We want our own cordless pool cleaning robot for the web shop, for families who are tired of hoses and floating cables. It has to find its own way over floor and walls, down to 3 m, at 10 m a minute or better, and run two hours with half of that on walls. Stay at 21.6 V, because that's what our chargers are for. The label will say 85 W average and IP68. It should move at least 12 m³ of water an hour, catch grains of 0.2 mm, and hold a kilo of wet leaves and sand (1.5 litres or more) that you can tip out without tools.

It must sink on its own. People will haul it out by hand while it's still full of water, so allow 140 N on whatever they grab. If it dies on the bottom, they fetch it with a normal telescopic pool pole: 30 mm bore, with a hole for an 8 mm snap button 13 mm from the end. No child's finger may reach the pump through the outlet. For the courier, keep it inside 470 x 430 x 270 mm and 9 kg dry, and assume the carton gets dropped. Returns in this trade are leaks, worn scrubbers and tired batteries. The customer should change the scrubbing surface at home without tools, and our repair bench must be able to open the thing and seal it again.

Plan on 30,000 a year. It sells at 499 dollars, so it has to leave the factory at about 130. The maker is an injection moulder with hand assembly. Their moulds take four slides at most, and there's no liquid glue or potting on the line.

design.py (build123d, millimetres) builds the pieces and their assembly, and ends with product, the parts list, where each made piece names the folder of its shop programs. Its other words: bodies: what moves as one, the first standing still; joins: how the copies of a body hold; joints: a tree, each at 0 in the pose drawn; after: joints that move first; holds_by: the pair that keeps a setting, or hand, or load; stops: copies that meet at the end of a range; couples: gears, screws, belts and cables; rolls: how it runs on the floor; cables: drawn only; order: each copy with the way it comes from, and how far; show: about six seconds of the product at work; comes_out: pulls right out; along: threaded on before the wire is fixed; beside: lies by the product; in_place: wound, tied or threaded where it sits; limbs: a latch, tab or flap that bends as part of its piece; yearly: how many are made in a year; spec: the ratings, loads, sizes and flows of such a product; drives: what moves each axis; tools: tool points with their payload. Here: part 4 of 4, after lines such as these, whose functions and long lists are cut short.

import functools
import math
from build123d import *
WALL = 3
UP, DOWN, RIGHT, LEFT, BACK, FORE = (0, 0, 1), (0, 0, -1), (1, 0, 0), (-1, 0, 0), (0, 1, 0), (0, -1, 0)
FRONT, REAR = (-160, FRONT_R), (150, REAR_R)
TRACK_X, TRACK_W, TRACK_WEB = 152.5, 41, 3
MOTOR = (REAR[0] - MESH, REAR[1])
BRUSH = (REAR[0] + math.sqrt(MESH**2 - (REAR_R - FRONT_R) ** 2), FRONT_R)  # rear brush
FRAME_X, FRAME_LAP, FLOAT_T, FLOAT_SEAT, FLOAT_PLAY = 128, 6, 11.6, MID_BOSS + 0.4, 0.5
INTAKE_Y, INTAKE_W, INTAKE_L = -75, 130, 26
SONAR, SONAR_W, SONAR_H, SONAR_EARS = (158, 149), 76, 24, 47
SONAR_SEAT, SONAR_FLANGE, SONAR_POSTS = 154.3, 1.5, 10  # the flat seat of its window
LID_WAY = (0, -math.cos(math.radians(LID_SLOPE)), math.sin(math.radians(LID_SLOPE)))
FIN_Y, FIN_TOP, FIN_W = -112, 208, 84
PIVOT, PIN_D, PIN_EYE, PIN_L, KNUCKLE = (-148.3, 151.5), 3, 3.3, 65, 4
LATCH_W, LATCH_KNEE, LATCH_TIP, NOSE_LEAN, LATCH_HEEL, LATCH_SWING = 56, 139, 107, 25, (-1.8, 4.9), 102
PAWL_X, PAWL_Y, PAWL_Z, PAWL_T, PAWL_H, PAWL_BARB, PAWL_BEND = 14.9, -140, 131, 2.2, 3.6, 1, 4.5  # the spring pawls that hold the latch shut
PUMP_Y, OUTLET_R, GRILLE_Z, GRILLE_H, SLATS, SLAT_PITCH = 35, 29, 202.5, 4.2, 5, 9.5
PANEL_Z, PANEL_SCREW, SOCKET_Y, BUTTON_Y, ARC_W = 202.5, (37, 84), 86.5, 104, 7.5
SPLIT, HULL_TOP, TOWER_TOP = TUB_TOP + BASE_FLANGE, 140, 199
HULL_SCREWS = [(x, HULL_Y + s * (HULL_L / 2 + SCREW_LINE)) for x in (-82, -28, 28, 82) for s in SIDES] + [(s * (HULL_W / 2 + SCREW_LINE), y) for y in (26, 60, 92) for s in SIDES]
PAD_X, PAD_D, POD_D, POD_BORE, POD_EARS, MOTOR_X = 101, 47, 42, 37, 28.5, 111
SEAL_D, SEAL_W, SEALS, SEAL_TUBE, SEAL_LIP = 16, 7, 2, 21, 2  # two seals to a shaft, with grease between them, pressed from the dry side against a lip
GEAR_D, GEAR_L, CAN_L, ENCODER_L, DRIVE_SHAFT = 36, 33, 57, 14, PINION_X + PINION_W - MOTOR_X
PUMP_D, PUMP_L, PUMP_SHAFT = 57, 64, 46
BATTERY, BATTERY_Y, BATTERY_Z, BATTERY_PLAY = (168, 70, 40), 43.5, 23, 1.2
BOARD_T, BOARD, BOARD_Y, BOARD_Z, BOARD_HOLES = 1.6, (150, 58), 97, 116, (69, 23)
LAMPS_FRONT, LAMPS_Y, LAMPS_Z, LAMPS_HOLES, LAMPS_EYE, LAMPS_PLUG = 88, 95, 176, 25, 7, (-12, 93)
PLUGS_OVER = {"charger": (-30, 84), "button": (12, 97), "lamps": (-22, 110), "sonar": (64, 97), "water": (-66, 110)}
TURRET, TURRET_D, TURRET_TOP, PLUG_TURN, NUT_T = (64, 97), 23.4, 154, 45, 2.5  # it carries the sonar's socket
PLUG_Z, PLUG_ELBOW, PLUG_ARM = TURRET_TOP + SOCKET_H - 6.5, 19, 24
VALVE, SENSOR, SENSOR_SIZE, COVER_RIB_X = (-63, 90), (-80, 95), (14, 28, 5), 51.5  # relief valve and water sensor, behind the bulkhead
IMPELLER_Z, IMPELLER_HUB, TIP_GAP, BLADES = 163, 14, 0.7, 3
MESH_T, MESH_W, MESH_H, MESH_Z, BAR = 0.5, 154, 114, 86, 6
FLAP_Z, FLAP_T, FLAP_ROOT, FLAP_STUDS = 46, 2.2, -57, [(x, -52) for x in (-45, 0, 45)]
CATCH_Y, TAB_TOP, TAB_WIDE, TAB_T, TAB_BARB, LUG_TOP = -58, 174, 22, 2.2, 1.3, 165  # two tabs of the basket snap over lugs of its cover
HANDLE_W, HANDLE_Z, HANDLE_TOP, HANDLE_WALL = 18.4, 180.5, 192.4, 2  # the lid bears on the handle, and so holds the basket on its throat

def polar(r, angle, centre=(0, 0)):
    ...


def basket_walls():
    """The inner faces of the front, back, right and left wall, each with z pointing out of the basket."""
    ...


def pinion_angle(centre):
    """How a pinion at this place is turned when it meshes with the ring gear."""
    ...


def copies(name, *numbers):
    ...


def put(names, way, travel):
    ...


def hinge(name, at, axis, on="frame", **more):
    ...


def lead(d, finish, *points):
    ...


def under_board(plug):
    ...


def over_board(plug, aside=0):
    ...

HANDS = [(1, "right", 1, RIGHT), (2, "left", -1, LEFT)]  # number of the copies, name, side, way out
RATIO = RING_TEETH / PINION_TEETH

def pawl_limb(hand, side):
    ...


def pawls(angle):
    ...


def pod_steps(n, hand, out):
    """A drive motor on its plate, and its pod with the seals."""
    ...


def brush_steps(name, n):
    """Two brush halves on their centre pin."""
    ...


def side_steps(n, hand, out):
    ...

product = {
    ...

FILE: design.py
    "joins": [
        ["Grille-1", "Shell-1", "snap"], ["Latch pin-1", "Latch-1", "press"], ["Socket cap-1", "Socket-1", "press"], ["Snap button-1", "Hook-1", "snap"],
        ["Skirt-1", "Chassis-1", "snap"], ["Intake flap-1", "Basket-1", "snap"], ["Basket cover-1", "Basket-1", "snap"],
        ["Battery pad-1", "Battery clamp-1", "glue"], ["Battery band-1", "Battery-1", "glue"], ["Brim seal-1", "Shell-1", "glue"], ["Hull seal-1", "Hull base-1", "glue"], ["Throat seal-1", "Chassis-1", "glue"], ["Water sensor-1", "Hull cover-1", "glue"],  # self-adhesive
        *([f"Thread insert-{n}", "Hull cover-1", "press"] for n in (1, 2)),  # pressed in hot
        *([f"Cross pin-{n}", f"Drive shaft-{n}", "press"] for n in (1, 2)),
        *([f"{name}-{n}", "Basket-1", "weld"] for name in ("Long mesh", "Side mesh") for n in (1, 2)),  # a hot tool sinks the weave into the bars
        *([f"Drain flap-{n}", "Chassis-1", "snap"] for n in (1, 2)),
        *([f"Side insert-{n}", f"Side cover-{n}", "snap"] for n in (1, 2)),
        *([f"Brush sleeve-{n}", f"Brush core-{n}", "press"] for n in range(1, 5)),  # its grooves are 0.4 tight on the dovetails
        *([f"{end} bearing-{n}", "Right frame-1" if n % 2 else "Left frame-1", "press"] for end in ("Inner", "Outer") for n in range(1, 5)),  # a light press; the shaft's collar and the hub on it keep each pair in
        *([f"Shaft seal-{SEALS * n + k + 1}", seat, "press"] for n, seat in enumerate([*copies("Motor pod", 1, 2), "Pump flange-1"]) for k in range(SEALS)),
    ],
    "joints": [
        *(hinge(f"{hand} {name}", (s * x, *at), RIGHT) for _, hand, s, _ in HANDS for name, x, at in (("rear wheel", TRACK_X, REAR), ("motor", MOTOR_X, MOTOR), ("front wheel", FRAME_X, FRONT), ("rear brush", FRAME_X, BRUSH))),
        hinge("impeller", (0, PUMP_Y, IMPELLER_Z), UP),
        {"name": "lid", "type": "slide", "on": "frame", "moves": "lid", "at": [0, FIN_Y, FIN_TOP], "axis": list(LID_WAY), "range": [0, 240], "after": {"latch": 75}, "comes_out": True, "holds_by": "hand"},  # it is free once its tabs are out, and the hand takes it any way
        hinge("latch", (0, *PIVOT), LEFT, "lid", range=[0, LATCH_SWING], after=pawls(PAWL_BEND), holds_by="hand"),
        {"name": "basket", "type": "slide", "on": "frame", "moves": "basket", "at": [0, CATCH_Y, HANDLE_Z], "axis": list(UP), "range": [0, 200], "after": {"latch": 75, "lid": 240}, "comes_out": True, "holds_by": "hand"},
    ],
    "limbs": [
        {"name": "intake flap", "of": "Intake flap-1", "box": [[-INTAKE_W, INTAKE_Y - INTAKE_L, FLAP_Z - 1], [INTAKE_W, FLAP_ROOT, FLAP_Z + FLAP_T + 1]], "at": [0, FLAP_ROOT, FLAP_Z + FLAP_T / 2], "axis": list(LEFT), "range": [0, 60]},  # the flow lifts it
        *(pawl_limb(hand, s) for _, hand, s, _ in HANDS),
    ],
    "stops": [{"joint": "latch", "at": LATCH_SWING, "between": ["Latch-1", "Lid-1"]}],
    "couples": [couple for n, hand, _, _ in HANDS for couple in (
        {"follows": f"{hand} motor", "drive": f"{hand} rear wheel", "ratio": RATIO, "between": [f"Pinion-{n}", f"Rear wheel-{n}"]},
        {"follows": f"{hand} rear brush", "drive": f"{hand} rear wheel", "ratio": RATIO, "between": [f"Pinion-{n + 2}", f"Rear wheel-{n}"]},
        {"follows": f"{hand} front wheel", "drive": f"{hand} rear wheel", "between": [f"Front wheel-{n}", f"Rear wheel-{n}"], "belt": f"Track-{n}"},
    )],
    "drives": [
        *({"joint": f"{hand} rear wheel", "by": [f"Drive gearbox-{n}", f"Drive shaft-{n}"], "rated": 3.3, "peak": 6.9, "speed": 208} for n, hand, _, _ in HANDS),  # 144 rpm under load at 21.6 V, through 58 : 14 at 90%: 14.7 m a minute
        {"joint": "impeller", "by": ["Pump motor-1", "Pump shaft-1"], "rated": 0.3, "peak": 0.55, "speed": 16200},  # 2700 rpm; 17.7 m3 an hour against 6 kPa, at 52% for the blades, ask 0.2 N m
    ],
    "tools": [{"on": "Basket-1", "at": [0, INTAKE_Y, MESH_Z], "payload_kg": 1}],
    "rolls": {"along": list(BACK), "wheels": [[f"{hand} front wheel", f"Brush sleeve-{n}"] for n, hand, _, _ in HANDS], "driven_by": "right front wheel"},
    "beside": ["Hook-1", "Snap button-1"],
    # Rails: the battery gives 21.6 V (18 to 25.2) and 194 Wh through its own protection and a 15 A fuse, 3.9 A on average and 12.6 A at the peak.
    # On walls the pump runs at 2700 rpm (57 W at the shaft, 71 W drawn), the track motors take 0.55 A each and the rest 3 W: 98 W, 119 minutes.
    # On the floor it runs at about 2000 rpm (28 W drawn), with 0.3 A a track: 44 W, 265 minutes. Half of the time on each: 71 W, 2.7 hours; at the full allowance of brush drag 85 W, 2.3 hours.
    # The walls are cleaned first, while the basket is light, and the floor last.
    # The button or the charger switches on a MOSFET that feeds the drives and a 3.3 V step-down converter; the controller holds it on, and lets go when the button is pressed again.
    # The motors run only while the water sensor under the hull's roof is covered and no charger is plugged in. There is no other stop.
    # Each track motor (1 A at its rated load, 2.1 A at its current limit) hangs on an H-bridge; its encoder runs on 3.3 V through the same six-way lead.
    # The pump (8.3 A at the peak) has its driver built in; its lead carries supply, speed command and tacho.
    # The sonar (3.3 V, serial), the water sensor (3.3 V), the lamp board (21.6 V, two switched returns) and the button go to the controller; the inertial unit is on the main board.
    # The charger (25.2 V, 3.2 A) reaches the battery from the socket, on two pins for each pole, through a 5 A fuse and a MOSFET; off, that leaks 1 uA into 11 kOhm, so the wet pins are dead.
    # The leads from hull base to cover and from tail to hull have loops, so that each is plugged with its cover lifted; the others have 60 mm to spare and are drawn taut
    "cables": [
        lead(5, "red", ((-72, 16, BATTERY_Z + BATTERY[2]), UP), ((-72, 16, 105), UP), ((-72, 33, 122), BACK), ((-72, 50, 103), DOWN), ((-61, 62.5, 84), (22, 25, 0)), under_board("battery")),
        lead(5, "black", ((PUMP_D / 2, PUMP_Y, 83), RIGHT), ((50, 56, 85), BACK), under_board("pump")),
        *(lead(4, "grey", ((s * (MOTOR_X - GEAR_L - CAN_L - ENCODER_L / 2), MOTOR[0] - GEAR_D / 2 + 5, MOTOR[1]), FORE), ((s * 37, 72, 75), out), ((s * 67, 73, 74), out), ((s * 81, 78, 86), UP), ((s * 67, 83, 98), (-s, 0, 0)), ((s * 32, 83, 97), (-s, -0.2, 0)), under_board(f"{hand} motor")) for _, hand, s, out in HANDS),
        lead(3.5, "red", ((0, SOCKET_Y, TOWER_TOP - 14), DOWN), ((0, SOCKET_Y - 1.5, 172), DOWN), ((-15, SOCKET_Y - 1.5, 147), (-1, 0, -1)), over_board("charger")),
        lead(2.5, "black", ((0, BUTTON_Y, TOWER_TOP - 17), DOWN), ((0, BUTTON_Y, 165), DOWN), over_board("button")),
        *(lead(1.3, colour, ((LAMPS_PLUG[0] + x, LAMPS_PLUG[1], LAMPS_Z - BOARD_T - 2), DOWN), ((LAMPS_PLUG[0] + x, LAMPS_PLUG[1], 162), DOWN), over_board("lamps", x)) for x, colour in ((-2, "red"), (0, "blue"), (2, "black"))),
        lead(3.5, "black", ((-25, SONAR_SEAT - SONAR_FLANGE - 12, SONAR[1]), FORE), ((-12, 127.5, SONAR[1]), RIGHT), ((66, 135, SONAR[1]), RIGHT), ((86, 128, 161), (0.2, -0.7, 0.7)), ((*polar(PLUG_ARM, PLUG_TURN, TURRET), PLUG_Z + PLUG_ELBOW), (*polar(-1, PLUG_TURN), 0))),
        lead(2.5, "black", ((*TURRET, TURRET_TOP - 14), DOWN), over_board("sonar")),
        lead(2, "grey", ((SENSOR[0] + SENSOR_SIZE[0] / 2, PLUGS_OVER["water"][1] - 5, HULL_TOP - WALL - 3), (1, 0.6, 0)), over_board("water")),
    ],
    "order": [
        *(step for n, hand, _, out in HANDS for step in pod_steps(n, hand, out)),
        {"group": "pump motor", "steps": [{"put": ["Pump plate-1"]}, put(["Pump motor-1", "Pump shaft-1"], DOWN, 70), put(copies("Pump screw", 1, 2, 3, 4), UP, 50)]},
        {"group": "pump flange", "steps": [{"put": ["Pump flange-1"]}, *(put(name, DOWN, 30) for name in copies("Shaft seal", 5, 6)), put("Pump ring-1", UP, 20)]},
        {"group": "hull cover", "steps": [
            {"put": ["Hull cover-1"]},
            put(copies("Thread insert", 1, 2), DOWN, 30), put("@pump flange", DOWN, 40), put("@pump motor", DOWN, 70), put(copies("Flange screw", 1, 2), DOWN, 80),
            put([*copies("Socket ring", 1, 2, 3), "Button ring-1"], UP, 10), put([*copies("Socket", 1, 2), "Button-1", "Relief valve-1"], UP, 30), put([*copies("Socket nut", 1, 2, 3), "Button nut-1"], DOWN, 90), put("Water sensor-1", DOWN, 30),
            put("Lamp board-1", DOWN, 70), put(copies("Board screw", 1, 2), DOWN, 70), put("Main board-1", DOWN, 60), put(copies("Board screw", 3, 4, 5, 6), DOWN, 30),
        ]},
        {"group": "battery", "steps": [{"put": ["Battery-1"]}, {"put": ["Battery band-1"], "in_place": "wound"}]},
        {"group": "clamp", "steps": [{"put": ["Battery clamp-1"]}, put("Battery pad-1", DOWN, 10)]},
        {"group": "hull", "steps": [
            {"put": ["Hull base-1"]},
            put("@battery", UP, 100), put("@clamp", UP, 60), put(copies("Clamp screw", 1, 2), UP, 70),
            *(put(name, out, travel) for n, hand, _, out in HANDS for name, travel in ((f"Pod ring-{n}", 20), (f"@{hand} drive", 110), (f"@{hand} pod", 50))),
            put(copies("Pod screw", 1, 2), RIGHT, 30), put(copies("Pod screw", 3, 4), LEFT, 30),
            *(put(f"Cross pin-{n}", (0, *(round(w, 3) for w in polar(1, pinion_angle(MOTOR) + 90))), 30) for n in (1, 2)),
            put("Hull gasket-1", UP, 10), put("@hull cover", UP, 60), put(copies("Hull screw", *range(1, len(HULL_SCREWS) + 1)), UP, 30), {"put": ["Hull seal-1"], "in_place": "wound"},
            put("Impeller-1", UP, 40), put("Washer-3", UP, 20), put("Shaft screw-3", UP, 20), put("Duct-1", UP, 45), put(copies("Duct screw", 1, 2, 3, 4), UP, 50),
        ]},
        {"group": "tail", "steps": [{"put": ["Tail-1"]}, put("Sonar window-1", FORE, 50), put("Sonar-1", FORE, 50), put(copies("Sonar screw", 1, 2), FORE, 40)]},
        {"group": "shell", "steps": [
            {"put": ["Shell-1"]},
            put("Grille-1", UP, 20), put("Grip-1", DOWN, 70), put(copies("Grip screw", 1, 2, 3, 4), DOWN, 50), put("@tail", DOWN, 150), put(copies("Tail screw", 1, 2, 3, 4), DOWN, 150), put("Brim seal-1", DOWN, 80),
        ]},
        *brush_steps("front brushes", 1), *brush_steps("rear brushes", 2),
        {"group": "basket cover", "steps": [{"put": ["Basket cover-1"]}, put("Basket handle-1", UP, 20), put(copies("Handle screw", 1, 2), DOWN, 50)]},
        {"group": "basket", "steps": [
            {"put": ["Basket-1"]},
            *(put(name, [round(-w, 3) for w in wall.z_dir], 10) for name, wall in zip([*copies("Long mesh", 1, 2), *copies("Side mesh", 1, 2)], basket_walls())),
            put("Intake flap-1", UP, 140), put("@basket cover", UP, 40),
        ]},
        {"put": ["Chassis-1"]},
        put(["Skirt-1", *copies("Drain flap", 1, 2)], DOWN, 20), put("Throat seal-1", UP, 20),
        put("@hull", UP, 110), put(copies("Ear screw", 1, 2, 3, 4), UP, 30), put("Sonar plug-1", UP, 20), put("@shell", UP, 170), put(copies("Shell screw", *range(1, 7)), DOWN, 20),
        put("Light guide-1", UP, 20), put("Panel-1", UP, 20), put(copies("Panel screw", 1, 2), UP, 20), put("Socket cap-1", UP, 20),
        put("@front brushes", DOWN, 90), put("@rear brushes", DOWN, 90),
        *(step for n, hand, _, out in HANDS for step in side_steps(n, hand, out)),
        put("@basket", UP, 200), put("Lid-1", LID_WAY, 60), put("Latch-1", FORE, 30), put("Latch pin-1", RIGHT, 110),
        {"group": "hook", "steps": [{"put": ["Hook-1"]}, put("Snap button-1", DOWN, 80)]}, put("@hook", UP, 20),
    ],
    "show": [
        {"light": True, "seconds": 0.3},
        {"move": {"impeller": 720, "intake flap": 50}, "seconds": 0.4, "steady": True},
        {"move": {"right rear wheel": -360, "left rear wheel": -360, "impeller": 4320}, "seconds": 2.2, "steady": True},
        {"move": {**pawls(PAWL_BEND), "intake flap": 0}, "seconds": 0.2},
        {"move": {"latch": 75}, "seconds": 0.5},
        {"move": {**pawls(0), "lid": 240}, "seconds": 1.1},
        {"move": {"basket": 200}, "seconds": 1.4},
    ],
    "spec": {
        "size": [424, 384, 249], "grams": 9000, "volts": 21.6, "watts": 85, "ip": 68, "run_hours": 2,
        "loads": [{"on": "Shell-1", "newtons": 140, "way": [0, 0.7, 0.7], "at": [0, 195, 236]}],  # lifted by its handle, full of water
    },
}
